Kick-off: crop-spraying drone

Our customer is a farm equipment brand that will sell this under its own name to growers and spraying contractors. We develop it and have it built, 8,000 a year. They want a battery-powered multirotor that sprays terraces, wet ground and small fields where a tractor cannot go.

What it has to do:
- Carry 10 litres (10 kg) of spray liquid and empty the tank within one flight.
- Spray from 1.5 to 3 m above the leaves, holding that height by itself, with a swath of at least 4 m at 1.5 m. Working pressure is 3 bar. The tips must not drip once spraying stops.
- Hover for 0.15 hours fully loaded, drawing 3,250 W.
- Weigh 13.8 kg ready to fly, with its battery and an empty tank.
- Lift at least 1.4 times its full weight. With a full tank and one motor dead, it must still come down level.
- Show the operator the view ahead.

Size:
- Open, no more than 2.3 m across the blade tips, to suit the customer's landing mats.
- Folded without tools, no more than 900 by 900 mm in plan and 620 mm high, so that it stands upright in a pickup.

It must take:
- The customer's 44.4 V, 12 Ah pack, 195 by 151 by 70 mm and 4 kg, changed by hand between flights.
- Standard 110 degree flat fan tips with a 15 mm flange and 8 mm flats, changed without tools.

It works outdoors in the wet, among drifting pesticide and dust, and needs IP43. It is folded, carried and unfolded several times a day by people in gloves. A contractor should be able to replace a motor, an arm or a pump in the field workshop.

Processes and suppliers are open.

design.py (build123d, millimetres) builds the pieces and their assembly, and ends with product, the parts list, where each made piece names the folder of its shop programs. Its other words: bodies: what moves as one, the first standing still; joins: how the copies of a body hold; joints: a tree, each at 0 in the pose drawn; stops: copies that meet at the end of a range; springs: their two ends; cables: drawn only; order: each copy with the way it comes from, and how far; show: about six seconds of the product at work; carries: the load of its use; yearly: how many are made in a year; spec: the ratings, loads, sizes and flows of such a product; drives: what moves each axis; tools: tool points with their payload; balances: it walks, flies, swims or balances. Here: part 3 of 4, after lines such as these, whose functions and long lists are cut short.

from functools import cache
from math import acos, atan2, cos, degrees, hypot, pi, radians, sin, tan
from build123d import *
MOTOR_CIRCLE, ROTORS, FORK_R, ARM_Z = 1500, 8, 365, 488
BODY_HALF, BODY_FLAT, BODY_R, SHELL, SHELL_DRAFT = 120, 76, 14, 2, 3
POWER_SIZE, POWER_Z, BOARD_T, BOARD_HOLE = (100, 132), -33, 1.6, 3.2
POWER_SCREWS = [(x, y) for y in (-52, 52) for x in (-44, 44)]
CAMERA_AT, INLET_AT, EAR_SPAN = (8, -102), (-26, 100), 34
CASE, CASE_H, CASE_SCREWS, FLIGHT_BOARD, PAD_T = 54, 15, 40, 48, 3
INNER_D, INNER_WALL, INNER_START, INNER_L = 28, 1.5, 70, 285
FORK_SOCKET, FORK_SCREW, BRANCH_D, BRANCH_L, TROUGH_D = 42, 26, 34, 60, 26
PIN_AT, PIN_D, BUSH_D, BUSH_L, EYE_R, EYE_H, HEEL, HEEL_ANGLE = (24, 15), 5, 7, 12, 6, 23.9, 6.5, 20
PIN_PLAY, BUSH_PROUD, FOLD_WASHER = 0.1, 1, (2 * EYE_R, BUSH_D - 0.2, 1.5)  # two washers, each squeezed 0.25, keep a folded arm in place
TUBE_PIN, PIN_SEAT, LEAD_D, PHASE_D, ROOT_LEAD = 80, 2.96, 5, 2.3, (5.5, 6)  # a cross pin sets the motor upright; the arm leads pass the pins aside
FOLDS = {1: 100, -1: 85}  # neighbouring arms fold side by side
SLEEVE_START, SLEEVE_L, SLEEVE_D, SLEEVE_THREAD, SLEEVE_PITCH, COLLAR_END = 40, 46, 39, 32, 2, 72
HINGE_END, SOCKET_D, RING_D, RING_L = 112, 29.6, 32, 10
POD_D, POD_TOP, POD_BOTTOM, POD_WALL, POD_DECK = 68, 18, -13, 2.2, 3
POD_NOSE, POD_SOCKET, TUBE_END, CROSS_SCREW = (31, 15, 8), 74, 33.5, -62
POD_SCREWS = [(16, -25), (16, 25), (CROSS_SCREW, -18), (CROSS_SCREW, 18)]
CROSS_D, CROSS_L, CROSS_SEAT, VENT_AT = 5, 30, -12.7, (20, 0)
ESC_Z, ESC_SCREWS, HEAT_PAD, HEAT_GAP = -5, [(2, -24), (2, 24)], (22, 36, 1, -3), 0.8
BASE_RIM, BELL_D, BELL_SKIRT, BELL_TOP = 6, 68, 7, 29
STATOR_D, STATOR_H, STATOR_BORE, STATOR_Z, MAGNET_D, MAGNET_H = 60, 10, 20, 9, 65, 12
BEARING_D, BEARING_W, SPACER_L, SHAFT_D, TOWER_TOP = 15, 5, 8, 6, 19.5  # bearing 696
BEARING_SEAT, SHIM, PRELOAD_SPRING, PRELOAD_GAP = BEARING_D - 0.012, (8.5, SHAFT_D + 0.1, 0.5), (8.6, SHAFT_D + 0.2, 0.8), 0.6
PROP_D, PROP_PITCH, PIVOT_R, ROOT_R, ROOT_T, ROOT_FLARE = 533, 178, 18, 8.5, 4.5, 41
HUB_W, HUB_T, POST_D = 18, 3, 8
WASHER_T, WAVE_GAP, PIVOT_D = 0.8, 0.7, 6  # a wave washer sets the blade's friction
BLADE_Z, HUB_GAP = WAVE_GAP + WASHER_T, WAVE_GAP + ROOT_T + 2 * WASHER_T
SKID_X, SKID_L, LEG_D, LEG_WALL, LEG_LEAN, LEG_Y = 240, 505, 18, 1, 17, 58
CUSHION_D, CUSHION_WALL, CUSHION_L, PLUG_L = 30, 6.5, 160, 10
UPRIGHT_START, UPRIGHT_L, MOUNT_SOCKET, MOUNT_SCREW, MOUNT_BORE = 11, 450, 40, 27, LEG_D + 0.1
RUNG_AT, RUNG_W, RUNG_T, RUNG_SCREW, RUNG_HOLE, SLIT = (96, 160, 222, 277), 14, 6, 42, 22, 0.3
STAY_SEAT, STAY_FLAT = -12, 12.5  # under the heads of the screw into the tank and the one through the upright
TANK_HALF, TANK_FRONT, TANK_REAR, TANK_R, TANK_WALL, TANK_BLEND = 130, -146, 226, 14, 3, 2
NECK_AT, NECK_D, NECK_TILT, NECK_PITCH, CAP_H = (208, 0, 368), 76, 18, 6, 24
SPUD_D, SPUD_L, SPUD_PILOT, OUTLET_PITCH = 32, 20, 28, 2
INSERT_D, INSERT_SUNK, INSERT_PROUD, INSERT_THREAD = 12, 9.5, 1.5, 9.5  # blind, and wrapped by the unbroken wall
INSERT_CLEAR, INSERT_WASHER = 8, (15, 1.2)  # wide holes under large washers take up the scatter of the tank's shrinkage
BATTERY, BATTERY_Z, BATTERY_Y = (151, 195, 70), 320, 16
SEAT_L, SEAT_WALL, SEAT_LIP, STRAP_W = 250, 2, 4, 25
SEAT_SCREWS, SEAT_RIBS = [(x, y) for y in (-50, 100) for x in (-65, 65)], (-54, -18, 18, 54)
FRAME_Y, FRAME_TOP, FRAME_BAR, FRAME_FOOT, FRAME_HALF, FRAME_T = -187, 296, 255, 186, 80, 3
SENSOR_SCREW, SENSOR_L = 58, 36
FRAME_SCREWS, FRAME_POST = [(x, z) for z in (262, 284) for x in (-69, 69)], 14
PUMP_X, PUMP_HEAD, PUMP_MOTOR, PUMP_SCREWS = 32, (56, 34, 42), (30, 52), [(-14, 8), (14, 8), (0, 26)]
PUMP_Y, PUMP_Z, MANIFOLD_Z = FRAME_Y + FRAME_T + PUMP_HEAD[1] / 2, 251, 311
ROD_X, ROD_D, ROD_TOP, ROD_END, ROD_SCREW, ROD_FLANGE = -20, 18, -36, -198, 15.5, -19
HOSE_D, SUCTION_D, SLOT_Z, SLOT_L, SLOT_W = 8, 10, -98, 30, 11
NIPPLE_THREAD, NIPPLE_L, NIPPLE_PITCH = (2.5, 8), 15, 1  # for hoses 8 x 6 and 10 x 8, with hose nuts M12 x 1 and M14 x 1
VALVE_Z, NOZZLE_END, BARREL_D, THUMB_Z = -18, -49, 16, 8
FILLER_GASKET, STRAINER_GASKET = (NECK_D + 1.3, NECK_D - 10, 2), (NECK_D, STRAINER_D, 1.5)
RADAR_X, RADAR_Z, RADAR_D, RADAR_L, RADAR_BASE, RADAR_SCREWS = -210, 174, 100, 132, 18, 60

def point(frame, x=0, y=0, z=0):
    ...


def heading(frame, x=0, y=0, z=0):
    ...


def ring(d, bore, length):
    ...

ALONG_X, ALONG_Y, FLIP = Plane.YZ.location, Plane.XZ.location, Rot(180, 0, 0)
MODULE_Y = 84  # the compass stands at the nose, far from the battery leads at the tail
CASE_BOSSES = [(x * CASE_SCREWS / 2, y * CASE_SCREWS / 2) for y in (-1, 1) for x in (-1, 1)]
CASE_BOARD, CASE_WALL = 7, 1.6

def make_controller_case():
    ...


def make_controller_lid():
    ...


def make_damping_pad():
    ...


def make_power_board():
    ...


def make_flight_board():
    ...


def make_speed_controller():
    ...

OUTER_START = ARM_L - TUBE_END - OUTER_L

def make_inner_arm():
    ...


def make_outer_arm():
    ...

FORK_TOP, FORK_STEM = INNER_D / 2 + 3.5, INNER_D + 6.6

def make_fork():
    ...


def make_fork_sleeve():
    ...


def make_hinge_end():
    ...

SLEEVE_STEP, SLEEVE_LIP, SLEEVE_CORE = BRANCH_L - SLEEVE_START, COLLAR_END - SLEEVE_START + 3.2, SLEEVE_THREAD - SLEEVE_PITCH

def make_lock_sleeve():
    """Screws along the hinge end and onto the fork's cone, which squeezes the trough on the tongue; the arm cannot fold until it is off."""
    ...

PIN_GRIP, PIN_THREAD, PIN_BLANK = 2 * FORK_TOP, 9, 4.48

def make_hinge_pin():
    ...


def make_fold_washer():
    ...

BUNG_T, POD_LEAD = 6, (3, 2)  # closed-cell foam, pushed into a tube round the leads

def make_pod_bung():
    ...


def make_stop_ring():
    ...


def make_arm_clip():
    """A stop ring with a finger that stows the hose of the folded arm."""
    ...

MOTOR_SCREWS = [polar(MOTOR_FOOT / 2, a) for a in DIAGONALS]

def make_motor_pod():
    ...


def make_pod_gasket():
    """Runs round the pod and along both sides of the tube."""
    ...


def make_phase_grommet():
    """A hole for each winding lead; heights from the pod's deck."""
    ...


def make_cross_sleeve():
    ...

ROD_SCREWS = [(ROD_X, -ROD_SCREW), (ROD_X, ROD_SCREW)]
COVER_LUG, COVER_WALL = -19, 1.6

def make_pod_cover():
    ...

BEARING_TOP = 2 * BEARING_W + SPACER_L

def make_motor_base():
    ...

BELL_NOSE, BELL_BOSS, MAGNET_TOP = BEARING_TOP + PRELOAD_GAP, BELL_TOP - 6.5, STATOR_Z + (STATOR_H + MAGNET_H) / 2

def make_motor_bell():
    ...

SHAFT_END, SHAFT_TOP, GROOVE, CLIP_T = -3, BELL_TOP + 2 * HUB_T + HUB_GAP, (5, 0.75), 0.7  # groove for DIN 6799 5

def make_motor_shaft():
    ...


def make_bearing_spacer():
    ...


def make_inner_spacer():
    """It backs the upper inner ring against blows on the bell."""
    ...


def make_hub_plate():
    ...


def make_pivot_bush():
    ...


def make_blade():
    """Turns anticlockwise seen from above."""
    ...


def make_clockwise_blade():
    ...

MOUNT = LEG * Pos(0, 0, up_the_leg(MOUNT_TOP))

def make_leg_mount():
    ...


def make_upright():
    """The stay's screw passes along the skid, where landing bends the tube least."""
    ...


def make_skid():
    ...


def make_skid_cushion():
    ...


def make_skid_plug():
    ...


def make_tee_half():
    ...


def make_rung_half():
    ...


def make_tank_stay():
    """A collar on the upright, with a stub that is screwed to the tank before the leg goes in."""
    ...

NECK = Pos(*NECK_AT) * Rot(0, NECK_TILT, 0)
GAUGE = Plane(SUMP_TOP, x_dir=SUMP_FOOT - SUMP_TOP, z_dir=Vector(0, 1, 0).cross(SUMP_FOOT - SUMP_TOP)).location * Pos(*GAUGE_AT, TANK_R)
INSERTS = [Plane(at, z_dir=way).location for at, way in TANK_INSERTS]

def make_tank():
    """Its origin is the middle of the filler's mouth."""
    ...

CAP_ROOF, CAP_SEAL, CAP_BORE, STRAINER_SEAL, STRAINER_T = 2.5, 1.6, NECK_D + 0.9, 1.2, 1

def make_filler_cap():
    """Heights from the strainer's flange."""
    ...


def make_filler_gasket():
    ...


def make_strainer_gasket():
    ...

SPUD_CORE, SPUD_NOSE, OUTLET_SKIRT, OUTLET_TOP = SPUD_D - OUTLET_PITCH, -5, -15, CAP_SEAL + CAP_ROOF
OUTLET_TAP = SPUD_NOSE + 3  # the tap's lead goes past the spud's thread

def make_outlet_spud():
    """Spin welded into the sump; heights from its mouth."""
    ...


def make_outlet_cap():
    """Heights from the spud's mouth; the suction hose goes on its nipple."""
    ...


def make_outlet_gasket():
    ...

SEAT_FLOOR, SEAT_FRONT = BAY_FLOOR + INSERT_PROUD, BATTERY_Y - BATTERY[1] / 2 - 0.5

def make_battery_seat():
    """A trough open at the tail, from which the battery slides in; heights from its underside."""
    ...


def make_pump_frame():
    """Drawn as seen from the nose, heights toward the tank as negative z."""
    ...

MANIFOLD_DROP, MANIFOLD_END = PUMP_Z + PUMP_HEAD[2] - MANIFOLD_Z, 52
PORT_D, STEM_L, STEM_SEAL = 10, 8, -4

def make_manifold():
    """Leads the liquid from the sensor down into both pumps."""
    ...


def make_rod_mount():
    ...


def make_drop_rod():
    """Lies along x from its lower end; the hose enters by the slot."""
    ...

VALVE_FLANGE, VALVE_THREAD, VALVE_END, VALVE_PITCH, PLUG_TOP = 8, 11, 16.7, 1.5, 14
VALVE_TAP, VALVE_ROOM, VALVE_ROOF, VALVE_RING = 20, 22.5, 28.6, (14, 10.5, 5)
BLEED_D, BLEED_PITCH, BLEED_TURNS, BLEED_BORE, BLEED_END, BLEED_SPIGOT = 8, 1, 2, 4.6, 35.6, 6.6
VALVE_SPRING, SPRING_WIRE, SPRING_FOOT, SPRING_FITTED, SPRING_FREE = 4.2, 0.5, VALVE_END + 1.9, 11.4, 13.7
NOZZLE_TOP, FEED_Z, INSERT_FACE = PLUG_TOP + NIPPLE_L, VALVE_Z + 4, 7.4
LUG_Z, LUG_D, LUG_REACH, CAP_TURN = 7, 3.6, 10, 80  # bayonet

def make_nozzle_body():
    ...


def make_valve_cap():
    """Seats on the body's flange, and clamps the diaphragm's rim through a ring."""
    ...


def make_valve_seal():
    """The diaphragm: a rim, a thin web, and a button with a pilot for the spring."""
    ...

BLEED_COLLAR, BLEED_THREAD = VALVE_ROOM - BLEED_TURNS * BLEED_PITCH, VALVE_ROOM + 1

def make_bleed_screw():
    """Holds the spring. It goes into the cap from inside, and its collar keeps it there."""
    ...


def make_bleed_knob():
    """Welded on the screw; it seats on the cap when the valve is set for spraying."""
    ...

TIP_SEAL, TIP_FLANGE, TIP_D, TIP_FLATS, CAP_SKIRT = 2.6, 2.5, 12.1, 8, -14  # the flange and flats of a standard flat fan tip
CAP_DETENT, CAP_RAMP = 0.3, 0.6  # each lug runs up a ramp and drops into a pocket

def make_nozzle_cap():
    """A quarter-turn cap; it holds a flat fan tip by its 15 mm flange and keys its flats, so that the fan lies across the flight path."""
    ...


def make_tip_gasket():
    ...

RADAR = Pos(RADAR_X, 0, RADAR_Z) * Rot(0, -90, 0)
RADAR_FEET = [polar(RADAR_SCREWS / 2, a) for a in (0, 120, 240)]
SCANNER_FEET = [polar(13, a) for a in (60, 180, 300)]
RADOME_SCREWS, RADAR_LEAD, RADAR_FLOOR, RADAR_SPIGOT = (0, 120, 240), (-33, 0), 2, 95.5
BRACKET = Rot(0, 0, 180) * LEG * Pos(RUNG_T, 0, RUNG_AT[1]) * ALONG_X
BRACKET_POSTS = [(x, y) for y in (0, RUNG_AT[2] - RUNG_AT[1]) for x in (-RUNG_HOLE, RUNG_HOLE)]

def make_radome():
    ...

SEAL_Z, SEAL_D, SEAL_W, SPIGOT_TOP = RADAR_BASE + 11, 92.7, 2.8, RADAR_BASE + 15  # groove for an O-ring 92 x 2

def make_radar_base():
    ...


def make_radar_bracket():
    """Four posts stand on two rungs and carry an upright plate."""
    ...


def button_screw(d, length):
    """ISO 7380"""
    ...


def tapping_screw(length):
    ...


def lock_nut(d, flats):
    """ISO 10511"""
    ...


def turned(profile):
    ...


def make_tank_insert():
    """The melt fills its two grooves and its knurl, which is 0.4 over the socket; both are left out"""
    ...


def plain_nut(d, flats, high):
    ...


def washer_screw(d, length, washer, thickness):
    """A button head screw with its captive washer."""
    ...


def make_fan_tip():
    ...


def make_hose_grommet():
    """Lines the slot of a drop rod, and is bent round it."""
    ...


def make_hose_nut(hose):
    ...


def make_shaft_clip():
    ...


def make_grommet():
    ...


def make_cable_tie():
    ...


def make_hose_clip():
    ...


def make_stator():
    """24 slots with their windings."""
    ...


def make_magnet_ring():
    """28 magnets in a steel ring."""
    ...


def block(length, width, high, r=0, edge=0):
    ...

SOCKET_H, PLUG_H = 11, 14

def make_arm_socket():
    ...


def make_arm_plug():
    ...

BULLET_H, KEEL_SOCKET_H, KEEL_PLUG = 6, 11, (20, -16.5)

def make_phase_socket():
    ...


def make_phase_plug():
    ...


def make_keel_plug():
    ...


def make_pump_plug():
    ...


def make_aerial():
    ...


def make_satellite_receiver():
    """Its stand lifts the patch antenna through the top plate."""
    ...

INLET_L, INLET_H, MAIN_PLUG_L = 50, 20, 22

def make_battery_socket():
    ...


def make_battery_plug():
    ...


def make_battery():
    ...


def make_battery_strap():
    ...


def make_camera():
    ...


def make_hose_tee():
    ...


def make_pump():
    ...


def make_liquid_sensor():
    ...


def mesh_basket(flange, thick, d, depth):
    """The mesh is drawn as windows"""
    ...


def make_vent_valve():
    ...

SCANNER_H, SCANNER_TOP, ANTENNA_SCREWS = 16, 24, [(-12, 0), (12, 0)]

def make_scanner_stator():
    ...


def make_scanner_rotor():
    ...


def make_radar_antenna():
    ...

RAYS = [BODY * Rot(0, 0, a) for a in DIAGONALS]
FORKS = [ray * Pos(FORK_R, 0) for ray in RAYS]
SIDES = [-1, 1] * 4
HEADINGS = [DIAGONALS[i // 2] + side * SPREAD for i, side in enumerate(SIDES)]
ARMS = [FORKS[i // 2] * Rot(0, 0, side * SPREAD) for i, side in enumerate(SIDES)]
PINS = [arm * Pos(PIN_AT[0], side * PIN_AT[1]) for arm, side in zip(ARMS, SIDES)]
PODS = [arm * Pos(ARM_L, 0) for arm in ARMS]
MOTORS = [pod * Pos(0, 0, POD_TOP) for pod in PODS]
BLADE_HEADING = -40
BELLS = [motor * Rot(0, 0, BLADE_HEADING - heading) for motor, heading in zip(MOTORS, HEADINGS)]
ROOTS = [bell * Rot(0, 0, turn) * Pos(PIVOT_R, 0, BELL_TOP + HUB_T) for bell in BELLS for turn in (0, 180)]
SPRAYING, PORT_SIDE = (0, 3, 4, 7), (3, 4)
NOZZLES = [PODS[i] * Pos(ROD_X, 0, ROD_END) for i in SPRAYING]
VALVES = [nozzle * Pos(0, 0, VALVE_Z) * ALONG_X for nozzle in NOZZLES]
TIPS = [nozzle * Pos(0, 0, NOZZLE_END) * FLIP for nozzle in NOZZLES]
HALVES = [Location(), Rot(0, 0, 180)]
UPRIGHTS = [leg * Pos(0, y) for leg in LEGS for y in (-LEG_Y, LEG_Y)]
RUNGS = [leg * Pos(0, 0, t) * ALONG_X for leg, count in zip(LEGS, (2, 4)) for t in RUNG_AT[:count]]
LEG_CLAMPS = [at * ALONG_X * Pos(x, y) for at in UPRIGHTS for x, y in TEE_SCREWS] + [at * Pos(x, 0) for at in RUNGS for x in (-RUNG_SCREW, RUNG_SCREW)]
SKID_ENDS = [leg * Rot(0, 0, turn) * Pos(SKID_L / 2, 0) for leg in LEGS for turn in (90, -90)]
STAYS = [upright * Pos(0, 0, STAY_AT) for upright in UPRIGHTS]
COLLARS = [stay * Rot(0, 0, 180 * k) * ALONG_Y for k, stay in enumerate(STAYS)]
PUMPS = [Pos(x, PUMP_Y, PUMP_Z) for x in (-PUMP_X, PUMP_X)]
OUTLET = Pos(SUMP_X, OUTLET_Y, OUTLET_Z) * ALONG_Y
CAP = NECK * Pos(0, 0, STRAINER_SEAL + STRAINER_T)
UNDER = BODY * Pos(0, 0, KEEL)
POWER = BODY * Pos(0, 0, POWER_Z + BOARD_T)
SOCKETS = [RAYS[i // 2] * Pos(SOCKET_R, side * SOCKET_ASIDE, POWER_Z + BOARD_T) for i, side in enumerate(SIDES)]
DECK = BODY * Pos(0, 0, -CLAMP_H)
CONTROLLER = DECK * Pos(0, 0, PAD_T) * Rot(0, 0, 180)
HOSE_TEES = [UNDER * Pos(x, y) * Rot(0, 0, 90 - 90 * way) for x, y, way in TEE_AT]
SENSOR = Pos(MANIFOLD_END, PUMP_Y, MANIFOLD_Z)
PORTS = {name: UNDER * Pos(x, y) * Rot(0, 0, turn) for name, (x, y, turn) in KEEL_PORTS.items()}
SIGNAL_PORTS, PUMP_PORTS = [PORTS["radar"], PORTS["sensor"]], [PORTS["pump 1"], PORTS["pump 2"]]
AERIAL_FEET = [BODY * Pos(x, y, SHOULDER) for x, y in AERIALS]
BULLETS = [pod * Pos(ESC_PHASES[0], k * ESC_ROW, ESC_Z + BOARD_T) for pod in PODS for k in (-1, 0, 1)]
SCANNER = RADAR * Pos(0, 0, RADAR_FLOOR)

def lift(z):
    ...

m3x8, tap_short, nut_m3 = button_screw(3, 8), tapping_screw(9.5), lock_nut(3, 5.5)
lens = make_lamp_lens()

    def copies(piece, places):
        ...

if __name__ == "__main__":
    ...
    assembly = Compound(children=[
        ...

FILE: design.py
        *copies(plain_nut(10, 13, 2.5), [at * FLIP for at in PORTS.values()]),  # Socket nut
        *copies(make_keel_plug(), SIGNAL_PORTS),  # Keel plug
        *copies(make_pump_plug(), PUMP_PORTS),  # Pump plug
        *copies(make_aerial(), AERIAL_FEET),  # Aerial
        *copies(plain_nut(6, 10, 3), [at * lift(SHELL) for at in AERIAL_FEET]),  # Aerial nut
        RADAR * Pos(*RADAR_LEAD) * make_grommet(),  # Grommet-1
        RADAR * Pos(*RADAR_LEAD) * Rot(0, 0, 90) * lift(SHELL + 1.5) * make_cable_tie(),  # Cable tie-1
        POWER * lift(-BOARD_T) * make_power_board(),  # Power board-1
        *copies(tap_short, [POWER * Pos(x, y) for x, y in POWER_SCREWS]),  # Board screw
        *copies(make_arm_socket(), SOCKETS),  # Arm socket
        *copies(make_arm_plug(), [at * lift(SOCKET_H) for at in SOCKETS]),  # Arm plug
        DECK * make_damping_pad(),  # Damping pad-1
        CONTROLLER * make_controller_case(),  # Controller case-1
        CONTROLLER * lift(CASE_BOARD) * make_flight_board(),  # Flight board-1
        CONTROLLER * lift(CASE_H) * make_controller_lid(),  # Controller lid-1
        *copies(tapping_screw(16), [CONTROLLER * Pos(x, y, CASE_H + 1.6) for x, y in CASE_BOSSES]),  # Case screw
        DECK * Pos(0, -MODULE_Y) * make_satellite_receiver(),  # Satellite receiver-1
        DECK * Pos(0, MODULE_Y) * block(56, 40, 18, 3, 1),  # Radio-1
        UNDER * Pos(*CAMERA_AT) * make_camera(),  # Camera-1
        UNDER * Pos(*INLET_AT) * make_battery_socket(),  # Battery socket-1
        UNDER * Pos(*INLET_AT) * Pos(0, INLET_L, -INLET_H / 2) * make_battery_plug(),  # Battery plug-1
        *copies(make_inner_arm(), [ray * Pos(INNER_START, 0) for ray in RAYS]),  # Inner arm
        *copies(make_fork(), FORKS),  # Fork
        *copies(make_fork_sleeve(), [at * Pos(-FORK_SCREW, 0, -FORK_TOP) for at in FORKS]),  # Fork sleeve
        *copies(button_screw(4, 45), [at * Pos(-FORK_SCREW, 0, FORK_TOP) for at in FORKS]),  # Fork screw
        *copies(make_hose_clip(), [at * Pos(-FORK_SCREW, 0, -FORK_TOP) for at in FORKS]),  # Hose clip
        *copies(lock_nut(4, 7), [at * Pos(-FORK_SCREW, 0, -FORK_TOP - 1.5) * FLIP for at in FORKS]),  # Fork nut
        *copies(make_hinge_end(), [at if side > 0 else at * FLIP for at, side in zip(ARMS, SIDES)]),  # Hinge end
        *copies(ring(BUSH_D + 0.06, PIN_D, BUSH_L), [at * way * lift(EYE_H / 2 + BUSH_PROUD - BUSH_L) for at in PINS for way in (Location(), FLIP)]),  # Hinge bush
        *copies(make_fold_washer(), [at * way * lift(EYE_H / 2) for at in PINS for way in (Location(), FLIP)]),  # Fold washer
        *copies(make_hinge_pin(), [at * lift(PIN_GRIP / 2) for at in PINS]),  # Hinge pin
        *copies(ring(10, 5.3, 1), [at * lift(-PIN_GRIP / 2) * FLIP for at in PINS]),  # Hinge washer
        *copies(lock_nut(5, 8), [at * lift(-PIN_GRIP / 2 - 1) * FLIP for at in PINS]),  # Hinge nut
        *copies(make_lock_sleeve(), [at * Pos(SLEEVE_START, 0) * ALONG_X for at in ARMS]),  # Lock sleeve
        *copies(make_stop_ring(), [at * Pos(HINGE_END, 0) * ALONG_X for at in ARMS[0::2]]),  # Stop ring
        *copies(make_arm_clip(), [at * Pos(HINGE_END, 0) * ALONG_X for at in ARMS[1::2]]),  # Arm clip
        *copies(make_outer_arm(), [at * Pos(OUTER_START, 0) for at in ARMS]),  # Outer arm
        *copies(ring(3, 0, 28), [at * Pos(TUBE_PIN, 0, -14) for at in ARMS]),  # Tube pin
        *copies(make_pod_bung(), [at * Pos(-TUBE_END - BUNG_T, 0) * ALONG_X for at in PODS]),  # Pod bung
        *copies(make_motor_pod(), PODS),  # Motor pod
        *copies(make_pod_cover(), PODS),  # Pod cover
        *copies(make_pod_gasket(), PODS),  # Pod gasket
        *copies(ring(8, 0, 0.3), [at * Pos(*VENT_AT, POD_BOTTOM + COVER_WALL) for at in PODS]),  # Pod vent
        *copies(button_screw(3, 5), [at * Pos(x, y, POD_BOTTOM) * FLIP for i, at in enumerate(PODS) if i not in SPRAYING for x, y in ROD_SCREWS]),  # Blanking screw, nylon patch
        *copies(lens, [PODS[i] for i in PORT_SIDE]),  # Red lens
        *copies(lens, [at for i, at in enumerate(PODS) if i not in PORT_SIDE]),  # Pale lens
        *copies(tapping_screw(22), [at * Pos(x, y, POD_BOTTOM) * FLIP for at in PODS for x, y in POD_SCREWS]),  # Pod screw
        *copies(make_cross_sleeve(), [at * Pos(CROSS_SCREW, 0, CROSS_SEAT) for at in PODS]),  # Cross sleeve
        *copies(button_screw(3, 35), [at * Pos(CROSS_SCREW, 0, CROSS_SEAT + CROSS_L) for at in PODS]),  # Cross screw, nylon patch
        *copies(block(*HEAT_PAD[:3], 2), [at * Pos(HEAT_PAD[3], 0, ESC_Z - HEAT_PAD[2]) for at in PODS]),  # Thermal pad
        *copies(make_speed_controller(), [at * lift(ESC_Z) for at in PODS]),  # Speed controller
        *copies(m3x8, [at * Pos(x, y, ESC_Z + BOARD_T) for at in PODS for x, y in ESC_SCREWS]),  # Driver screw, nylon patch
        *copies(make_motor_base(), MOTORS),  # Motor base
        *copies(make_phase_grommet(), MOTORS),  # Phase grommet
        *copies(make_phase_socket(), BULLETS),  # Phase socket
        *copies(make_phase_plug(), [at * lift(BULLET_H) for at in BULLETS]),  # Phase plug
        *copies(washer_screw(3, 8, 9, 0.8), [at * Pos(x, y, -POD_DECK) * FLIP for at in MOTORS for x, y in MOTOR_SCREWS]),  # Motor screw, nylon patch
        *copies(ring(BEARING_D, 9, BEARING_W), [at * lift(z) for at in MOTORS for z in (BEARING_TOP - BEARING_W, 0)]),  # Bearing outer ring
        *copies(ring(8.9, SHAFT_D, BEARING_W), [at * lift(z) for at in MOTORS for z in (BEARING_TOP - BEARING_W, 0)]),  # Bearing inner ring
        *copies(make_bearing_spacer(), [at * lift(BEARING_W) for at in MOTORS]),  # Bearing spacer
        *copies(make_inner_spacer(), [at * lift(BEARING_W) for at in MOTORS]),  # Inner spacer
        *copies(make_stator(), [at * lift(STATOR_Z) for at in MOTORS]),  # Stator
        *copies(make_motor_bell(), BELLS),  # Motor bell
        *copies(make_magnet_ring(), [at * lift(MAGNET_TOP - MAGNET_H) for at in BELLS]),  # Magnet ring
        *copies(make_motor_shaft(), BELLS),  # Motor shaft
        *copies(ring(*PRELOAD_SPRING), [at * lift(BEARING_TOP) for at in BELLS]),  # Bearing spring
        *copies(ring(*SHIM), [at * lift(-SHIM[2]) for at in BELLS]),  # Shaft shim
        *copies(make_shaft_clip(), [at * lift(-SHIM[2] - CLIP_T) for at in BELLS]),  # Shaft clip
        *copies(make_hub_plate(), [at * lift(BELL_TOP + z) for at in BELLS for z in (0, HUB_T + HUB_GAP)]),  # Hub plate
        *copies(make_pivot_bush(), ROOTS),  # Pivot bush
        *copies(ring(12, 6.4, 0.5), ROOTS),  # Wave washer
        *copies(ring(16, PIVOT_D + 0.2, WASHER_T), [at * lift(z) for at in ROOTS for z in (WAVE_GAP, BLADE_Z + ROOT_T)]),  # Thrust washer
        *copies(make_clockwise_blade(), [at * lift(BLADE_Z) for k, at in enumerate(ROOTS) if SIDES[k // 2] < 0]),  # Propeller blade CW
        *copies(make_blade(), [at * lift(BLADE_Z) for k, at in enumerate(ROOTS) if SIDES[k // 2] > 0]),  # Propeller blade CCW
        *copies(button_screw(4, 18), [at * lift(HUB_GAP + HUB_T) for at in ROOTS]),  # Pivot screw, nylon patch
        *copies(make_rod_mount(), [at * lift(-ROD_END) for at in NOZZLES]),  # Rod mount
        *copies(button_screw(3, 10), [PODS[i] * Pos(x, y, ROD_FLANGE) * FLIP for i in SPRAYING for x, y in ROD_SCREWS]),  # Rod screw, nylon patch
        *copies(make_drop_rod(), [at * Rot(0, -90, 0) for at in NOZZLES]),  # Drop rod
        *copies(make_hose_grommet(), [at * lift(SLOT_Z - ROD_END) * Rot(0, -90, 0) for at in NOZZLES]),  # Hose grommet
        *copies(make_nozzle_body(), NOZZLES),  # Nozzle body
        *copies(turned([(3, -3), (4, -3), (4, 0), (3, 0)]), [at * Pos(INSERT_FACE, 0, THUMB_Z) * ALONG_X for at in NOZZLES]),  # Thumb insert
        *copies(make_hose_nut(HOSE_D), [at * lift(PLUG_TOP + NIPPLE_THREAD[0]) for at in NOZZLES]),  # Hose nut
        *copies(turned([(0, -5), (3, -5), (3, 0), (6, 0), (6, 3), (9, 3), (9, 7), (0, 7)]), [at * Pos(ROD_D / 2, 0, THUMB_Z) * ALONG_X for at in NOZZLES]),  # Thumb screw
        *copies(make_valve_cap(), VALVES),  # Valve cap
        *copies(make_bleed_screw(), VALVES),  # Bleed screw
        *copies(make_bleed_knob(), [at * lift(VALVE_ROOF) for at in VALVES]),  # Bleed knob
        *copies(ring(VALVE_SPRING, VALVE_SPRING - 2 * SPRING_WIRE, SPRING_FITTED), [at * lift(SPRING_FOOT) for at in VALVES]),  # Valve spring

        *copies(ring(*VALVE_RING), [at * lift(VALVE_ROOM - VALVE_RING[2]) for at in VALVES]),  # Valve ring
        *copies(make_valve_seal(), [at * lift(VALVE_END - 0.1) for at in VALVES]),  # Valve seal
        *copies(make_tip_gasket(), [at * lift(-0.2) for at in TIPS]),  # Tip gasket
        *copies(make_fan_tip(), [at * lift(TIP_SEAL) for at in TIPS]),  # Fan tip
        *copies(make_nozzle_cap(), [at * Rot(0, 0, CAP_TURN / 2) for at in TIPS]),  # Nozzle cap
        *copies(make_leg_mount(), [half * MOUNT for half in HALVES]),  # Leg mount
        *copies(make_upright(), [at * lift(UPRIGHT_START) * Rot(0, -90, 0) * FLIP for at in UPRIGHTS]),  # Upright
        *copies(button_screw(3, 30), [half * MOUNT * Pos(12, y, -MOUNT_SCREW) * ALONG_X for half in HALVES for y in (-LEG_Y, LEG_Y)]),  # Leg screw
        *copies(nut_m3, [half * MOUNT * Pos(-12, y, -MOUNT_SCREW) * ALONG_X * FLIP for half in HALVES for y in (-LEG_Y, LEG_Y)]),  # Leg nut
        *copies(make_skid(), [at * Pos(-SKID_L, 0) * Rot(90, 0, 0) for at in SKID_ENDS[::2]]),  # Skid
        *copies(make_skid_cushion(), [at * Pos(-CUSHION_L, 0) for at in SKID_ENDS]),  # Skid cushion
        *copies(make_skid_plug(), [at * ALONG_X for at in SKID_ENDS]),  # Skid plug
        *copies(make_tee_half(), [at * ALONG_X * Rot(0, turn, 0) for at in UPRIGHTS for turn in (0, 180)]),  # Tee half
        *copies(make_rung_half(), [at * Rot(0, turn, 0) for at in RUNGS for turn in (0, 180)]),  # Rung half
        *copies(button_screw(3, 18), [at * lift(RUNG_T) for at in LEG_CLAMPS]),  # Clamp screw
        *copies(nut_m3, [at * lift(-RUNG_T) * FLIP for at in LEG_CLAMPS]),  # Clamp nut
        *copies(make_tank_stay(), STAYS),  # Tank stay
        *copies(button_screw(5, 16), [at * Pos(STAY_SEAT, 0) * ALONG_X for at in STAYS]),  # Stay screw, nylon patch
        *copies(button_screw(3, 30), [at * lift(STAY_FLAT) for at in COLLARS]),  # Collar screw
        *copies(nut_m3, [at * lift(-STAY_FLAT) * FLIP for at in COLLARS]),  # Collar nut
        NECK * make_tank(),  # Tank-1
        *copies(make_tank_insert(), INSERTS),  # Tank insert
        GAUGE * lift(INSERT_PROUD) * turned([(0, -7), (5, -7), (5, 0), (12.6, 0), (12.6, -1.2), (22, -1.2), (22, 3), (16, 5), (0, 5)]),  # Level sensor-1
        NECK * lift(STRAINER_SEAL - STRAINER_GASKET[2]) * make_strainer_gasket(),  # Strainer gasket-1
        NECK * lift(STRAINER_SEAL) * mesh_basket(NECK_D - 0.5, STRAINER_T, NECK_D - 2 * TANK_WALL - 0.9, 40),  # Strainer-1
        CAP * make_filler_cap(),  # Filler cap-1
        CAP * lift(CAP_SEAL - 2) * make_filler_gasket(),  # Filler gasket-1
        CAP * lift(CAP_SEAL) * make_vent_valve(),  # Vent valve-1
        OUTLET * make_outlet_spud(),  # Outlet spud-1
        OUTLET * mesh_basket(22.5, CAP_SEAL, 19.5, 30),  # Outlet filter-1
        OUTLET * lift(-0.2) * make_outlet_gasket(),  # Outlet gasket-1
        OUTLET * make_outlet_cap(),  # Outlet cap-1
        OUTLET * lift(OUTLET_TOP + NIPPLE_THREAD[0]) * make_hose_nut(SUCTION_D),  # Suction nut-1
        lift(SEAT_FLOOR) * make_battery_seat(),  # Battery seat-1
        *copies(washer_screw(5, 10, *INSERT_WASHER), [Pos(x, y, SEAT_FLOOR + SEAT_WALL) for x, y in SEAT_SCREWS]),  # Seat screw, nylon patch
        Pos(0, BATTERY_Y, BATTERY_Z) * make_battery(),  # Battery-1
        Pos(0, BATTERY_Y, SEAT_FLOOR) * make_battery_strap(),  # Battery strap-1
        Pos(0, FRAME_Y) * ALONG_Y * make_pump_frame(),  # Pump frame-1
        *copies(washer_screw(5, 45, *INSERT_WASHER), [Pos(x, FRAME_Y, z) * ALONG_Y for x, z in FRAME_SCREWS]),  # Post screw, nylon patch
        *copies(make_pump(), PUMPS),  # Pump
        *copies(ring(4, 0, PUMP_MOTOR[1] + 15), [at * lift(-PUMP_MOTOR[1] - 1.2) for at in PUMPS]),  # Pump shaft
        *copies(m3x8, [at * Pos(x, FRAME_Y - PUMP_Y, z) * ALONG_Y for at in PUMPS for x, z in PUMP_SCREWS]),  # Pump screw, nylon patch
        Pos(0, PUMP_Y, MANIFOLD_Z) * make_manifold(),  # Manifold-1
        SENSOR * make_liquid_sensor(),  # Liquid sensor-1
        *copies(Torus(4.5, 0.5), [at * lift(STEM_SEAL) for at in (*(pump * lift(PUMP_HEAD[2]) for pump in PUMPS), SENSOR * ALONG_X)]),  # Feed seal
        Pos(SENSOR_SCREW, FRAME_Y - 4.5, FRAME_TOP - 3) * FLIP * m3x8,  # Sensor screw, nylon patch-1
        *copies(make_hose_tee(), HOSE_TEES),  # Hose tee
        BRACKET * make_radar_bracket(),  # Radar bracket-1
        *copies(tapping_screw(19), [BRACKET * Pos(x, y, -2 * RUNG_T) * FLIP for x, y in BRACKET_POSTS]),  # Bracket screw
        RADAR * make_radar_base(),  # Radar base-1
        *copies(m3x8, [RADAR * Pos(x, y, -3) * FLIP for x, y in RADAR_FEET]),  # Radar screw, nylon patch
        SCANNER * make_scanner_stator(),  # Scanner stator-1
        SCANNER * make_scanner_rotor(),  # Scanner rotor-1
        *copies(m3x8, [RADAR * Pos(x, y) * FLIP for x, y in SCANNER_FEET]),  # Stator screw
        SCANNER * lift(SCANNER_TOP) * make_radar_antenna(),  # Radar antenna-1
        *copies(m3x8, [SCANNER * Pos(x, y, SCANNER_TOP + 3) for x, y in ANTENNA_SCREWS]),  # Antenna screw, nylon patch
        RADAR * lift(SEAL_Z) * Torus(47, 1),  # Radome seal-1
        RADAR * make_radome(),  # Radome-1
        *copies(m3x8, [RADAR * Rot(0, 0, a) * Pos(RADAR_D / 2 + 0.5, 0, RADAR_BASE + 5) * ALONG_X for a in RADOME_SCREWS]),  # Radome screw, nylon patch
    ])


# Pieces

def made(name, material, finish, **more):
    return {name: {"folder": name.lower().replace(" ", "_"), "material": material, "finish": finish, **more}}


def bought(name, what, finish, material, grams, **more):
    return {name: {"bought": what, "finish": finish, "material": material, "grams": grams, **more}}


def standard(what, *names):
    return {name: {"bought": what, "material": "stainless steel 304", "finish": "stainless steel"} for name in names}


LOCK = ", nylon patch"


def locked(what, *names):
    """Screws locked by a nylon patch on the thread; a liquid would crack ASA and polycarbonate."""
    return standard(what, *(name + LOCK for name in names))


def thread(male, d, pitch, start, end):
    return {"male": male, "d": d, "pitch": pitch, "from": list(start), "to": list(end)}


def tapped(places, start, end):
    return [thread(False, 3, 0.5, (x, y, start), (x, y, end)) for x, y in places]


def axial(male, d, pitch, start, end):
    return thread(male, d, pitch, (0, 0, start), (0, 0, end))


def nipple_thread(hose, z):
    return axial(True, hose + 4, NIPPLE_PITCH, *(z + high for high in NIPPLE_THREAD))


NYLON, DIE_CAST, TUBING, SHEET, EPDM = "PA6-GF30", "aluminium A380", "aluminium 6061-T6", "aluminium 5052-H32", "rubber EPDM"
BLACK, WHITE, RED, AMBER, DARK_METAL, RUBBER = "#1b1d21 plastic", "#e9ecef plastic", "#8e1f1c plastic", "#d9a441 plastic", "#16191f paint", "black rubber"
MOTOR = "frameless brushless outrunner motor 6010, 130 rpm/V, 44.4 V 770 W, sensorless"
PUMP = "diaphragm pump with motor and suppressor, 48 V 30 W, 1 L/min at 3 bar, 8 mm push-in outlet"
SCANNER_MOTOR = "direct-drive brushless motor 34 mm with bearings, encoder, driver and slip ring, 12 V 4 W"
M8_SOCKET = "M8 panel socket, rear mounted, {} poles, IP67, 60 V 3 A, with leads and board plug"
M8_PLUG = "angled M8 plug with coupling screw, {} poles, IP67, 60 V 3 A, moulded on its lead"
SOCKET_THREADS, PLUG_THREADS = [axial(True, 10, 0.75, -6, 0), axial(False, 8, 1, -6, 0)], [axial(True, 8, 1, -1, -6)]

pieces = {
    **made("Bottom plate", SHEET, DARK_METAL), **made("Top plate", SHEET, DARK_METAL),
    **made("Inner arm", TUBING, DARK_METAL), **made("Outer arm", TUBING, DARK_METAL),
    **made("Root clamp", DIE_CAST, "aluminium"), **made("Top cover", "ASA", WHITE), **made("Tray", "ASA", WHITE),
    **made("Cover gasket", "foam", "black foam"), **made("Arm ring", EPDM, RUBBER),
    **made("Intake cover", "ASA", BLACK), **made("Air filter", "foam", "black foam"), **made("Damping pad", "foam", "black foam"),
    **made("Exhaust filter", "foam", "black foam"), **made("Root bung", "foam", "black foam"), **made("Pod bung", "foam", "black foam"), **made("Pod gasket", "foam", "black foam"),
    **made("Fold washer", "TPU", RUBBER), **made("Phase grommet", "silicone", RUBBER),
    **made("Controller case", "ABS", BLACK), **made("Controller lid", "ABS", BLACK),
    **made("Power board", "FR4", "green"), **made("Flight board", "FR4", "green"), **made("Speed controller", "FR4", "green"),
    **made("Hinge end", NYLON, BLACK, threads=[thread(True, SLEEVE_THREAD, SLEEVE_PITCH, (BRANCH_L, 0, 0), (COLLAR_END, 0, 0))]),
    **made("Lock sleeve", NYLON, BLACK, threads=[axial(False, SLEEVE_THREAD, SLEEVE_PITCH, SLEEVE_STEP, SLEEVE_LIP)]),
    **made("Fork", NYLON, BLACK), **made("Hinge pin", "stainless steel 304", "stainless steel"),
    **made("Stop ring", NYLON, BLACK), **made("Arm clip", NYLON, BLACK),
    **made("Motor pod", NYLON, BLACK), **made("Pod cover", DIE_CAST, DARK_METAL), **made("Cross sleeve", TUBING, "aluminium"), **made("Fork sleeve", TUBING, "aluminium"),
    **made("Red lens", "PC", "#f0301c plastic", folder="lamp_lens"), **made("Pale lens", "PC", "#b9bcb8 plastic", folder="lamp_lens"),
    **made("Motor base", DIE_CAST, "#6e1428 paint"), **made("Motor bell", DIE_CAST, DARK_METAL),
    **made("Motor shaft", "stainless steel 420", "stainless steel"), **made("Bearing spacer", TUBING, "aluminium"), **made("Inner spacer", TUBING, "aluminium"),
    **made("Hub plate", SHEET, DARK_METAL), **made("Pivot bush", "stainless steel 304", "stainless steel"),
    **made("Propeller blade CW", NYLON, BLACK), **made("Propeller blade CCW", NYLON, BLACK),
    **made("Rod mount", NYLON, BLACK), **made("Drop rod", TUBING, DARK_METAL),
    **made("Nozzle body", "PP-GF30", BLACK, threads=[thread(True, BARREL_D, VALVE_PITCH, (VALVE_THREAD, 0, VALVE_Z), (VALVE_END, 0, VALVE_Z)), nipple_thread(HOSE_D, PLUG_TOP)]),
    **made("Valve cap", "PP-GF30", RED, threads=[axial(False, BARREL_D, VALVE_PITCH, VALVE_FLANGE, VALVE_TAP), axial(False, BLEED_D, BLEED_PITCH, VALVE_ROOM, VALVE_ROOF)]),
    **made("Bleed screw", "PP-GF30", BLACK, threads=[axial(True, BLEED_D, BLEED_PITCH, BLEED_THREAD, VALVE_ROOF)]), **made("Bleed knob", "PP-GF30", BLACK),
    **made("Valve spring", "stainless steel 304", "stainless steel"),
    **made("Nozzle cap", "PP-GF30", RED),
    **made("Valve seal", "rubber FKM", RUBBER), **made("Tip gasket", "rubber FKM", RUBBER),
    **made("Leg mount", DIE_CAST, "#2c3640 paint"), **made("Upright", TUBING, DARK_METAL), **made("Skid", TUBING, DARK_METAL),
    **made("Skid cushion", "foam", "black foam"), **made("Skid plug", EPDM, RUBBER),
    **made("Tee half", NYLON, BLACK), **made("Rung half", NYLON, BLACK), **made("Tank stay", NYLON, BLACK),
    # The tank's polyethylene is a grade stabilised against sunlight
    **made("Tank", "HDPE", AMBER), **made("Outlet spud", "HDPE", AMBER, threads=[axial(True, SPUD_D, OUTLET_PITCH, OUTLET_SKIRT, SPUD_NOSE)]),
    **made("Filler cap", "PP", BLACK), **made("Outlet cap", "PP", BLACK, threads=[axial(False, SPUD_D, OUTLET_PITCH, OUTLET_SKIRT, OUTLET_TAP), nipple_thread(SUCTION_D, OUTLET_TOP)]),
    **made("Filler gasket", EPDM, RUBBER), **made("Strainer gasket", EPDM, RUBBER), **made("Outlet gasket", EPDM, RUBBER),
    **made("Battery seat", NYLON, "#33363a plastic"), **made("Pump frame", NYLON, BLACK), **made("Manifold", "PP-GF30", BLACK),
    **made("Radar bracket", NYLON, BLACK), **made("Radar base", DIE_CAST, "#1f272f paint"), **made("Radome", "PC", "#1f272f plastic"),
    **locked("ISO7380 M3x8", "Cover screw", "Driver screw", "Pump screw", "Sensor screw", "Radar screw", "Antenna screw", "Radome screw"),
    **locked("ISO7380 M3x5", "Blanking screw"), **locked("ISO7380 M3x10", "Rod screw"), **locked("ISO7380 M3x35", "Cross screw"),
    **locked("ISO7380 M4x18", "Pivot screw"), **locked("ISO7380 M4x40", "Frame screw"), **locked("ISO7380 M4x45", "Mount screw"),
    **locked("ISO7380 M5x16", "Stay screw"),
    **standard("ISO7380 M3x18", "Clamp screw"), **standard("ISO7380 M3x30", "Leg screw", "Collar screw"), **standard("ISO7380 M4x45", "Fork screw"),
    **standard("TAPPING 2.9x9.5", "Keel screw", "Board screw"), **standard("TAPPING 2.9x16", "Case screw"),
    **standard("TAPPING 2.9x19", "Bracket screw"), **standard("TAPPING 2.9x22", "Pod screw"),
    **standard("ISO10511 M3", "Leg nut", "Clamp nut", "Collar nut"), **standard("ISO10511 M4", "Fork nut"), **standard("ISO10511 M5", "Hinge nut"),
    **standard("DIN137 M6", "Wave washer"), **standard("DIN6799 5", "Shaft clip"),
    **standard("CLINCH M3", "Cover nut"), **standard("CLINCH M4", "Frame nut"), **standard("ISO2338 3x32", "Root pin"), **standard("ISO7089 M5", "Hinge washer"),
    **standard("ISO2338 4x32", "Clamp dowel"), **standard("ISO2338 3x28", "Tube pin"), **standard("ISO4035 M6", "Aerial nut"),
    "Bearing outer ring": {"bought": "BEARING 696"}, "Bearing inner ring": {"bought": "BEARING 696"}, "Thumb insert": {"bought": "INSERT M3x3"},
    "Radome seal": {"bought": "ORING 92x2", "material": EPDM}, "Feed seal": {"bought": "ORING 8x1", "material": "rubber FKM"},
    **bought("Hinge bush", "sintered bronze bush 5 x 7 x 12", "bronze", "sintered bronze", 1.5),
    **bought("Thrust washer", "PTFE thrust washer 6.2 x 16 x 0.8", WHITE, "PTFE", 0.4),
    **bought("Tank insert", "blind knurled and grooved heat-set insert M5, 12.4 x 11", "stainless steel", "stainless steel 316", 7, threads=[axial(False, 5, 0.8, INSERT_PROUD, INSERT_PROUD - INSERT_THREAD)]),
    **bought("Motor screw" + LOCK, "button head screw M3 x 8 with captive washer 9 x 0.8", "stainless steel", "stainless steel 304", 0.9, threads=[axial(True, 3, 0.5, 0, -7.2)]),
    **bought("Seat screw" + LOCK, "button head screw M5 x 10 with captive washer 15 x 1.2", "stainless steel", "stainless steel 304", 3.8, threads=[axial(True, 5, 0.8, 0, -8.8)]),
    **bought("Post screw" + LOCK, "button head screw M5 x 45 with captive washer 15 x 1.2", "blackened steel", "stainless steel 304", 8.2, threads=[axial(True, 5, 0.8, 0, -43.8)]),
    **bought("Shaft shim", "shim ring 6 x 8.5 x 0.5", "stainless steel", "stainless spring steel 301", 0.1),
    **bought("Bearing spring", "wave spring for bearing preload 6.2 x 8.6, 1.2 free, 20 N at 0.6", "stainless steel", "stainless spring steel 301", 0.05, flexible=True),  # drawn flat
    **bought("Stator screw", "button head sealing screw M3 x 8, O-ring under the head", "stainless steel", "stainless steel 304", 0.6, threads=[axial(True, 3, 0.5, 0, -8)]),
    **bought("Thumb screw", "knurled thumb screw M3 x 5", BLACK, "stainless steel 304", 2, threads=[axial(True, 3, 0.5, 0, -5)]),
    **bought("Valve ring", "plastic spacer 10.5 x 14 x 5", WHITE, "PA6", 0.4),
    **bought("Hose nut", "hose nut M12 x 1 for hose 8 x 6", BLACK, "acetal (POM)", 1.5, threads=[axial(False, HOSE_D + 4, NIPPLE_PITCH, 0, 6.5)]),
    **bought("Suction nut", "hose nut M14 x 1 for hose 10 x 8", BLACK, "acetal (POM)", 1.8, threads=[axial(False, SUCTION_D + 4, NIPPLE_PITCH, 0, 6.5)]),
    **bought("Hose clip", "screw-on hose clip 8 mm", BLACK, "PA6", 1),
    **bought("Grommet", "grommet 4 x 10 for a 2 mm wall", RUBBER, EPDM, 0.6),
    **bought("Cable tie", "cable tie 2.5 mm, drawn tight on the lead as strain relief", BLACK, "PA6", 0.1),
    **bought("Hose grommet", "oval grommet for a slot 11 x 30 in a 1 mm wall", RUBBER, EPDM, 0.4),  # its inner lip is left out
    **bought("Pod vent", "vent membrane 8 mm on a self-adhesive polyester carrier, IP67", WHITE, "PET", 0.02),
    **bought("Keel socket", M8_SOCKET.format(4), "nickel", "brass", 6, threads=SOCKET_THREADS),
    **bought("Pump socket", M8_SOCKET.format(3), "nickel", "brass", 6, threads=SOCKET_THREADS),
    **bought("Socket nut", "panel nut M10 x 0.75, 13 across flats", "nickel", "brass", 1.4, threads=[axial(False, 10, 0.75, 0, 2.5)]),
    **bought("Keel plug", M8_PLUG.format(4), BLACK, "PA6", 6, threads=PLUG_THREADS),
    **bought("Pump plug", M8_PLUG.format(3), BLACK, "PA6", 6, threads=PLUG_THREADS),
    **bought("Phase socket", "gold bullet socket 2 mm with solder pin, 25 A", "gold", "brass", 0.3),
    **bought("Phase plug", "gold bullet plug 2 mm, angled and sleeved, 25 A", BLACK, "brass", 0.4),
    **bought("Aerial", "sealed stub antenna 2.4 GHz, M6 foot, with coaxial lead and plug", BLACK, "ABS", 8, threads=[axial(True, 6, 1, 0, 7)]),
    **bought("Level sensor", "through-wall capacitive level sensor 22 mm, M5 stud, sealed, 12 V 0.1 W", WHITE, "ABS", 4, threads=[axial(True, 5, 0.8, 0, -7)]),
    **bought("Thermal pad", "thermal pad 22 x 36 x 1, 3 W/mK", "grey rubber", "silicone", 2),
    **bought("Stator", MOTOR, "copper", "electrical steel M270-35A", 125),
    **bought("Magnet ring", MOTOR, "steel", "steel", 38),
    **bought("Arm socket", "XT30 (2+2) board socket, 30 A", "yellow plastic", "PA6", 2),
    **bought("Arm plug", "XT30 (2+2) cable plug, 30 A", "yellow plastic", "PA6", 2),
    **bought("Battery socket", "anti-spark socket, cased, 60 V 150 A", "#33363a plastic", "PA6", 55),
    **bought("Battery plug", "anti-spark plug, 60 V 150 A", BLACK, "PA6", 22),
    **bought("Battery", "lithium polymer battery 12S, 44.4 V 12 Ah, hard case with handle, with protection, fuse and thermistor", "#3b3e42 plastic", "PC-ABS", 4000),
    **bought("Battery strap", "hook-and-loop webbing strap 25 mm", "black fabric", "fabric", 14),
    **bought("Satellite receiver", "GNSS receiver with patch antenna and compass, on its stand, 5 V 0.5 W", BLACK, "ABS", 45),
    **bought("Radio", "2.4 GHz control and video radio with two antenna sockets, 5 V 3 W", BLACK, "ABS", 50),
    **bought("Camera", "sealed camera, 123 degrees, 12 V 1.5 W", BLACK, "PC", 24),
    **bought("Pump", PUMP, BLACK, "PP", 190,
             threads=[thread(False, 3, 0.5, (x, -PUMP_HEAD[1] / 2, z), (x, 8 - PUMP_HEAD[1] / 2, z)) for x, z in PUMP_SCREWS]),
    **bought("Pump shaft", PUMP, "stainless steel", "stainless steel 420", 6.5),
    **bought("Liquid sensor", "flow sensor with an input for the level sensor, 12 V 0.5 W, 0.2 to 3 L/min, 10 mm push-in inlet", BLACK, "PP", 45,
             threads=tapped([(SENSOR_SCREW - MANIFOLD_END, FRAME_Y - 4.5 - PUMP_Y)], FRAME_TOP - MANIFOLD_Z, FRAME_TOP - MANIFOLD_Z + 7.5)),
    **bought("Hose tee", "push-in tee 8 mm with fixing eye", BLACK, "acetal (POM)", 8),
    **bought("Fan tip", "flat fan spray tip 110-01, 0.38 L/min at 3 bar", BLACK, "acetal (POM)", 2),
    **bought("Strainer", "filler strainer 70 mm, 30 mesh", WHITE, "PP", 12),
    **bought("Outlet filter", "thimble filter 20 mm, 50 mesh", WHITE, "PP", 3),
    **bought("Vent valve", "breather valve for a 6 mm hole", RUBBER, "silicone", 0.5),
    **bought("Scanner stator", SCANNER_MOTOR, "aluminium", "aluminium", 45, threads=tapped(SCANNER_FEET, 0, 8)),
    **bought("Scanner rotor", SCANNER_MOTOR, "aluminium", "aluminium", 20,
             threads=tapped(ANTENNA_SCREWS, SCANNER_TOP, SCANNER_H + 0.2)),
    **bought("Radar antenna", "24 GHz radar module, 12 V 8 W", "green", "FR4", 65),
}


def one(name, i=0):
    return f"{name if name in pieces else name + LOCK}-{i + 1}"


def some(name, count, i=0):
    """The i-th set of so many copies."""
    return [one(name, i * count + k) for k in range(count)]


def lens_of(i):
    return one("Red lens", PORT_SIDE.index(i)) if i in PORT_SIDE else one("Pale lens", i - sum(k < i for k in PORT_SIDE))


def ring_of(i):
    return one("Arm clip" if SIDES[i] > 0 else "Stop ring", i // 2)


def blanks_of(i):
    """Two screws close the holes of a pod that has no drop rod."""
    return [] if i in SPRAYING else some("Blanking screw", 2, i - sum(k < i for k in SPRAYING))


def blades_of(i):
    return some("Propeller blade CCW" if SIDES[i] > 0 else "Propeller blade CW", 2, i // 2)


def rotor_angle(i, off_arm):
    """The turn that sets a rotor's blades at this angle to their arm."""
    return SIDES[i] * (HEADINGS[i] + off_arm - BLADE_HEADING) % 360


# Bodies, joins and joints

SLEEVE_TURN = 360 * (HINGE_END - SLEEVE_START - SLEEVE_L) / SLEEVE_PITCH
BLADE_SWING = 90 + degrees(acos((ROOT_R + POST_D / 2) / PIVOT_R)) - ROOT_FLARE
bodies, joins, joints, stops, springs, drives = {"frame": ["Bottom plate-1"]}, [], [], [], [], []

for i, side in enumerate(SIDES):
    arm, sleeve, rotor, fold = (f"{word} {i + 1}" for word in ("arm", "sleeve", "rotor", "fold"))
    neighbour = (i + side) % ROTORS
    bodies[arm] = [*(one(name, i) for name in ("Hinge end", "Outer arm", "Motor pod", "Pod cover", "Cross sleeve", "Cross screw", "Thermal pad", "Speed controller")),
                   *(one(name, i) for name in ("Motor base", "Phase grommet", "Bearing spacer", "Stator", "Tube pin", "Pod bung", "Pod gasket", "Pod vent")),
                   *some("Fold washer", 2, i), *some("Phase socket", 3, i), *some("Phase plug", 3, i), *blanks_of(i),
                   ring_of(i), lens_of(i), *some("Hinge bush", 2, i), *some("Pod screw", 4, i), *some("Driver screw", 2, i), *some("Motor screw", 4, i), *some("Bearing outer ring", 2, i)]
    bodies[sleeve] = [one("Lock sleeve", i)]
    bodies[rotor] = [*(one(name, i) for name in ("Motor bell", "Magnet ring", "Motor shaft", "Bearing spring", "Inner spacer", "Shaft shim", "Shaft clip")), *some("Thrust washer", 4, i),
                     *(copy for name in ("Bearing inner ring", "Hub plate", "Pivot bush", "Wave washer", "Pivot screw") for copy in some(name, 2, i))]
    joins += [[one("Outer arm", i), one("Hinge end", i), "glue"], [ring_of(i), one("Outer arm", i), "glue"], [lens_of(i), one("Motor pod", i), "glue"],
              [one("Stator", i), one("Motor base", i), "glue"], [one("Magnet ring", i), one("Motor bell", i), "glue"], [one("Motor shaft", i), one("Motor bell", i), "press"],
              [one("Arm socket", i), "Power board-1", "solder"], [one("Phase grommet", i), one("Motor pod", i), "press"],
              *([bush, one("Hinge end", i), "press"] for bush in some("Hinge bush", 2, i)),
              *([race, one("Motor base", i), "press"] for race in some("Bearing outer ring", 2, i)),
              *([socket, one("Speed controller", i), "solder"] for socket in some("Phase socket", 3, i)),
              [one("Tube pin", i), one("Hinge end", i), "press"], [one("Pod bung", i), one("Outer arm", i), "press"],
              *([one(name, i), one("Pod cover", i), "glue"] for name in ("Pod gasket", "Pod vent")),  # self-adhesive
              *([one("Phase plug", k), one("Phase socket", k), "press"] for k in range(3 * i, 3 * i + 3)),
              [one("Thermal pad", i), one("Pod cover", i), "glue"],  # only tacky, and squeezed by the board
              [one("Arm plug", i), one("Arm socket", i), "press"]]  # held by its sprung contacts and pulled by hand
    joints += [{"name": fold, "type": "hinge", "on": "frame", "moves": arm, "at": point(PINS[i]), "axis": [0, 0, side], "range": [0, FOLDS[side]],
                "after": {sleeve: SLEEVE_TURN, rotor: rotor_angle(i, 90), f"rotor {neighbour + 1}": rotor_angle(neighbour, 0)},
                "holds_by": [one("Fold washer", 2 * i), one("Fork", i // 2)]},
               # The sleeve leaves its thread after six turns and slides the rest of the way
               {"name": sleeve, "type": "screw", "on": arm, "moves": sleeve, "at": point(ARMS[i], SLEEVE_START), "axis": heading(ARMS[i], 1), "pitch": SLEEVE_PITCH, "range": [0, SLEEVE_TURN],
                "holds_by": [one("Lock sleeve", i), one("Fork", i // 2)]},
               {"name": rotor, "type": "hinge", "on": arm, "moves": rotor, "at": point(MOTORS[i]), "axis": [0, 0, side]}]
    stops += [{"joint": fold, "at": angle, "between": [one("Hinge end", i), one("Fork", i // 2)]} for angle in (0, FOLDS[side])]
    stops += [{"joint": sleeve, "at": turn, "between": [one("Lock sleeve", i), copy]} for turn, copy in ((0, one("Fork", i // 2)), (SLEEVE_TURN, ring_of(i)))]
    drives.append({"joint": rotor, "by": [one("Stator", i), one("Magnet ring", i)], "rated": 1.0, "peak": 1.3, "speed": 4900 * 6})
    for k, blade in enumerate(blades_of(i)):
        name = f"blade {i + 1}{'ab'[k]}"
        bodies[name] = [blade]
        joints.append({"name": name, "type": "hinge", "on": rotor, "moves": name, "at": point(ROOTS[2 * i + k]), "axis": [0, 0, 1], "range": [-BLADE_SWING, BLADE_SWING],
                       "holds_by": [one("Thrust washer", 4 * i + 2 * k + 1), blade]})  # pressed together by the wave washer
        stops += [{"joint": name, "at": angle, "between": [blade, one("Motor shaft", i)]} for angle in (-BLADE_SWING, BLADE_SWING)]

for n, i in enumerate(SPRAYING):
    arm, bleed, cap = f"arm {i + 1}", f"bleed valve {n + 1}", f"nozzle cap {n + 1}"
    bodies[arm] += [*(one(name, n) for name in ("Rod mount", "Drop rod", "Nozzle body", "Hose nut", "Thumb insert", "Thumb screw", "Valve cap")), *some("Rod screw", 2, n),
                    *(one(name, n) for name in ("Hose grommet", "Valve seal", "Valve ring", "Valve spring"))]
    bodies[bleed] = [one("Bleed screw", n), one("Bleed knob", n)]
    joints.append({"name": bleed, "type": "screw", "on": arm, "moves": bleed, "at": point(VALVES[n]), "axis": heading(VALVES[n], z=1), "pitch": BLEED_PITCH, "range": [0, 360 * BLEED_TURNS],
                   "holds_by": [one("Bleed knob", n), one("Valve cap", n)]})
    stops += [{"joint": bleed, "at": turn, "between": [one(name, n), one("Valve cap", n)]} for turn, name in ((0, "Bleed knob"), (360 * BLEED_TURNS, "Bleed screw"))]
    springs.append({"copy": one("Valve spring", n), "from": [arm, point(VALVES[n], z=SPRING_FOOT)], "to": [bleed, point(VALVES[n], z=SPRING_FOOT + SPRING_FITTED)]})
    bodies[cap] = [one(name, n) for name in ("Nozzle cap", "Fan tip", "Tip gasket")]
    # At the end of its turn the bayonet cap pulls off
    joints.append({"name": cap, "type": "turn-slide", "on": arm, "moves": cap, "at": point(TIPS[n]), "axis": [0, 0, 1], "range": {"slide": [0, CAP_DETENT], "turn": [0, CAP_TURN]},
                   "after": {f"{cap}.slide": CAP_DETENT}, "holds_by": [one("Tip gasket", n), one("Nozzle body", n)]})
    stops += [{"joint": f"{cap}.turn", "at": angle, "between": [one("Nozzle cap", n), one("Nozzle body", n)]} for angle in (0, CAP_TURN)]
    joins += [[one("Tip gasket", n), one("Nozzle cap", n), "press"], [one("Drop rod", n), one("Rod mount", n), "glue"], [one("Hose grommet", n), one("Drop rod", n), "press"],
              [one("Bleed knob", n), one("Bleed screw", n), "weld"],  # ultrasonic
              [one("Thumb insert", n), one("Nozzle body", n), "press"],  # knurled and set hot
              [one("Root bung", n), one("Inner arm", n), "press"], [one("Inner arm", n), one("Fork", n), "glue"],
              [one("Skid cushion", n), one("Skid", n // 2), "press"], [one("Skid plug", n), one("Skid", n // 2), "press"]]

for n, pump in enumerate(PUMPS):
    name = f"pump {n + 1}"
    bodies[name] = [one("Pump shaft", n)]
    joints.append({"name": name, "type": "hinge", "on": "frame", "moves": name, "at": point(pump), "axis": [0, 0, 1]})
    drives.append({"joint": name, "by": [one("Pump", n), one("Pump shaft", n)], "rated": 0.06, "peak": 0.12, "speed": 3500 * 6})

bodies["radar"] = ["Scanner rotor-1", "Radar antenna-1", *some("Antenna screw", 2)]
bodies["filler cap"] = ["Filler cap-1", "Filler gasket-1", "Vent valve-1"]
joints += [{"name": "radar", "type": "hinge", "on": "frame", "moves": "radar", "at": point(SCANNER, z=SCANNER_H), "axis": [-1, 0, 0]},
           {"name": "filler cap", "type": "screw", "on": "frame", "moves": "filler cap", "at": point(NECK), "axis": heading(NECK, z=1), "pitch": NECK_PITCH, "range": [0, 1260], "comes_out": True,
            "holds_by": ["Filler gasket-1", "Strainer-1"]}]
drives.append({"joint": "radar", "by": ["Scanner stator-1", "Scanner rotor-1"], "rated": 0.03, "peak": 0.06, "speed": 900 * 6})
joins += [*([nut, "Bottom plate-1", "press"] for nut in some("Frame nut", 8)), *([nut, "Top plate-1", "press"] for nut in some("Cover nut", 4)),
          *([strip, "Tray-1", "glue"] for strip in some("Cover gasket", 4)), ["Filler gasket-1", "Filler cap-1", "press"], ["Outlet spud-1", "Tank-1", "weld"],
          *([insert, "Tank-1", "press"] for insert in some("Tank insert", len(INSERTS))), ["Exhaust filter-1", "Tray-1", "glue"],
          *([copy, "Bottom plate-1", "glue"] for copy in ("Damping pad-1", "Satellite receiver-1", "Radio-1")), ["Controller case-1", "Damping pad-1", "glue"],  # adhesive tape
          ["Battery plug-1", "Battery socket-1", "press"],  # held by its sprung contacts and pulled by hand
          ["Battery strap-1", "Battery seat-1", "tie"]]  # closed by hook and loop


# Order of assembly

def put(what, way=None, travel=40):
    step = {"put": [what] if isinstance(what, str) else list(what)}
    return {**step, "from": list(way), "travel": travel} if way else step


def tied(what):
    return {**put(what), "in_place": "tied"}


def group(name, *steps):
    return {"group": name, "steps": list(steps)}


ABOVE, BELOW, NOSE, TAIL, PORT, STARBOARD = (0, 0, 1), (0, 0, -1), (0, -1, 0), (0, 1, 0), (-1, 0, 0), (1, 0, 0)
order = []

for i in range(ROTORS):
    out = heading(ARMS[i], 1)
    bearings = list(zip(some("Bearing outer ring", 2, i), some("Bearing inner ring", 2, i)))
    order += [group(f"bell {i + 1}", put(one("Motor bell", i)), put(one("Magnet ring", i), BELOW), put(one("Motor shaft", i), ABOVE, 50), put(one("Bearing spring", i), BELOW)),
              group(f"pod {i + 1}", put(one("Motor base", i)), put(bearings[0], BELOW), put([one("Bearing spacer", i), one("Inner spacer", i)], BELOW), put(bearings[1], BELOW),
                    put(one("Phase grommet", i), ABOVE), put(one("Stator", i), ABOVE), put(f"@bell {i + 1}", ABOVE), put(one("Shaft shim", i), BELOW),
                    put(one("Shaft clip", i), heading(BELLS[i], -1), 45), put(one("Motor pod", i), BELOW), put(some("Motor screw", 4, i), BELOW), put(lens_of(i), BELOW)),
              group(f"driver board {i + 1}", put(one("Speed controller", i)), put(some("Phase socket", 3, i), ABOVE)),
              # The winding leads are long enough to be plugged in with the pod held beside its cover
              group(f"driver {i + 1}", put(one("Pod cover", i)), put([one(name, i) for name in ("Thermal pad", "Pod vent", "Pod gasket")], ABOVE), put(f"@driver board {i + 1}", ABOVE),
                    put(some("Driver screw", 2, i), ABOVE), put(some("Phase plug", 3, i), ABOVE)),
              group(f"outer arm {i + 1}", put(one("Hinge end", i)), put(one("Hinge bush", 2 * i), ABOVE), put(one("Hinge bush", 2 * i + 1), BELOW), put(one("Outer arm", i), out, 60),
                    put(one("Fold washer", 2 * i), ABOVE), put(one("Fold washer", 2 * i + 1), BELOW), put(one("Tube pin", i), ABOVE), put(one("Pod bung", i), out),
                    put(one("Lock sleeve", i), out, 380), put(ring_of(i), out, 310), put(f"@pod {i + 1}", ABOVE), put(f"@driver {i + 1}", BELOW),
                    put(one("Cross sleeve", i), ABOVE, 70), put(some("Pod screw", 4, i), BELOW), put(one("Cross screw", i), ABOVE, 70))]
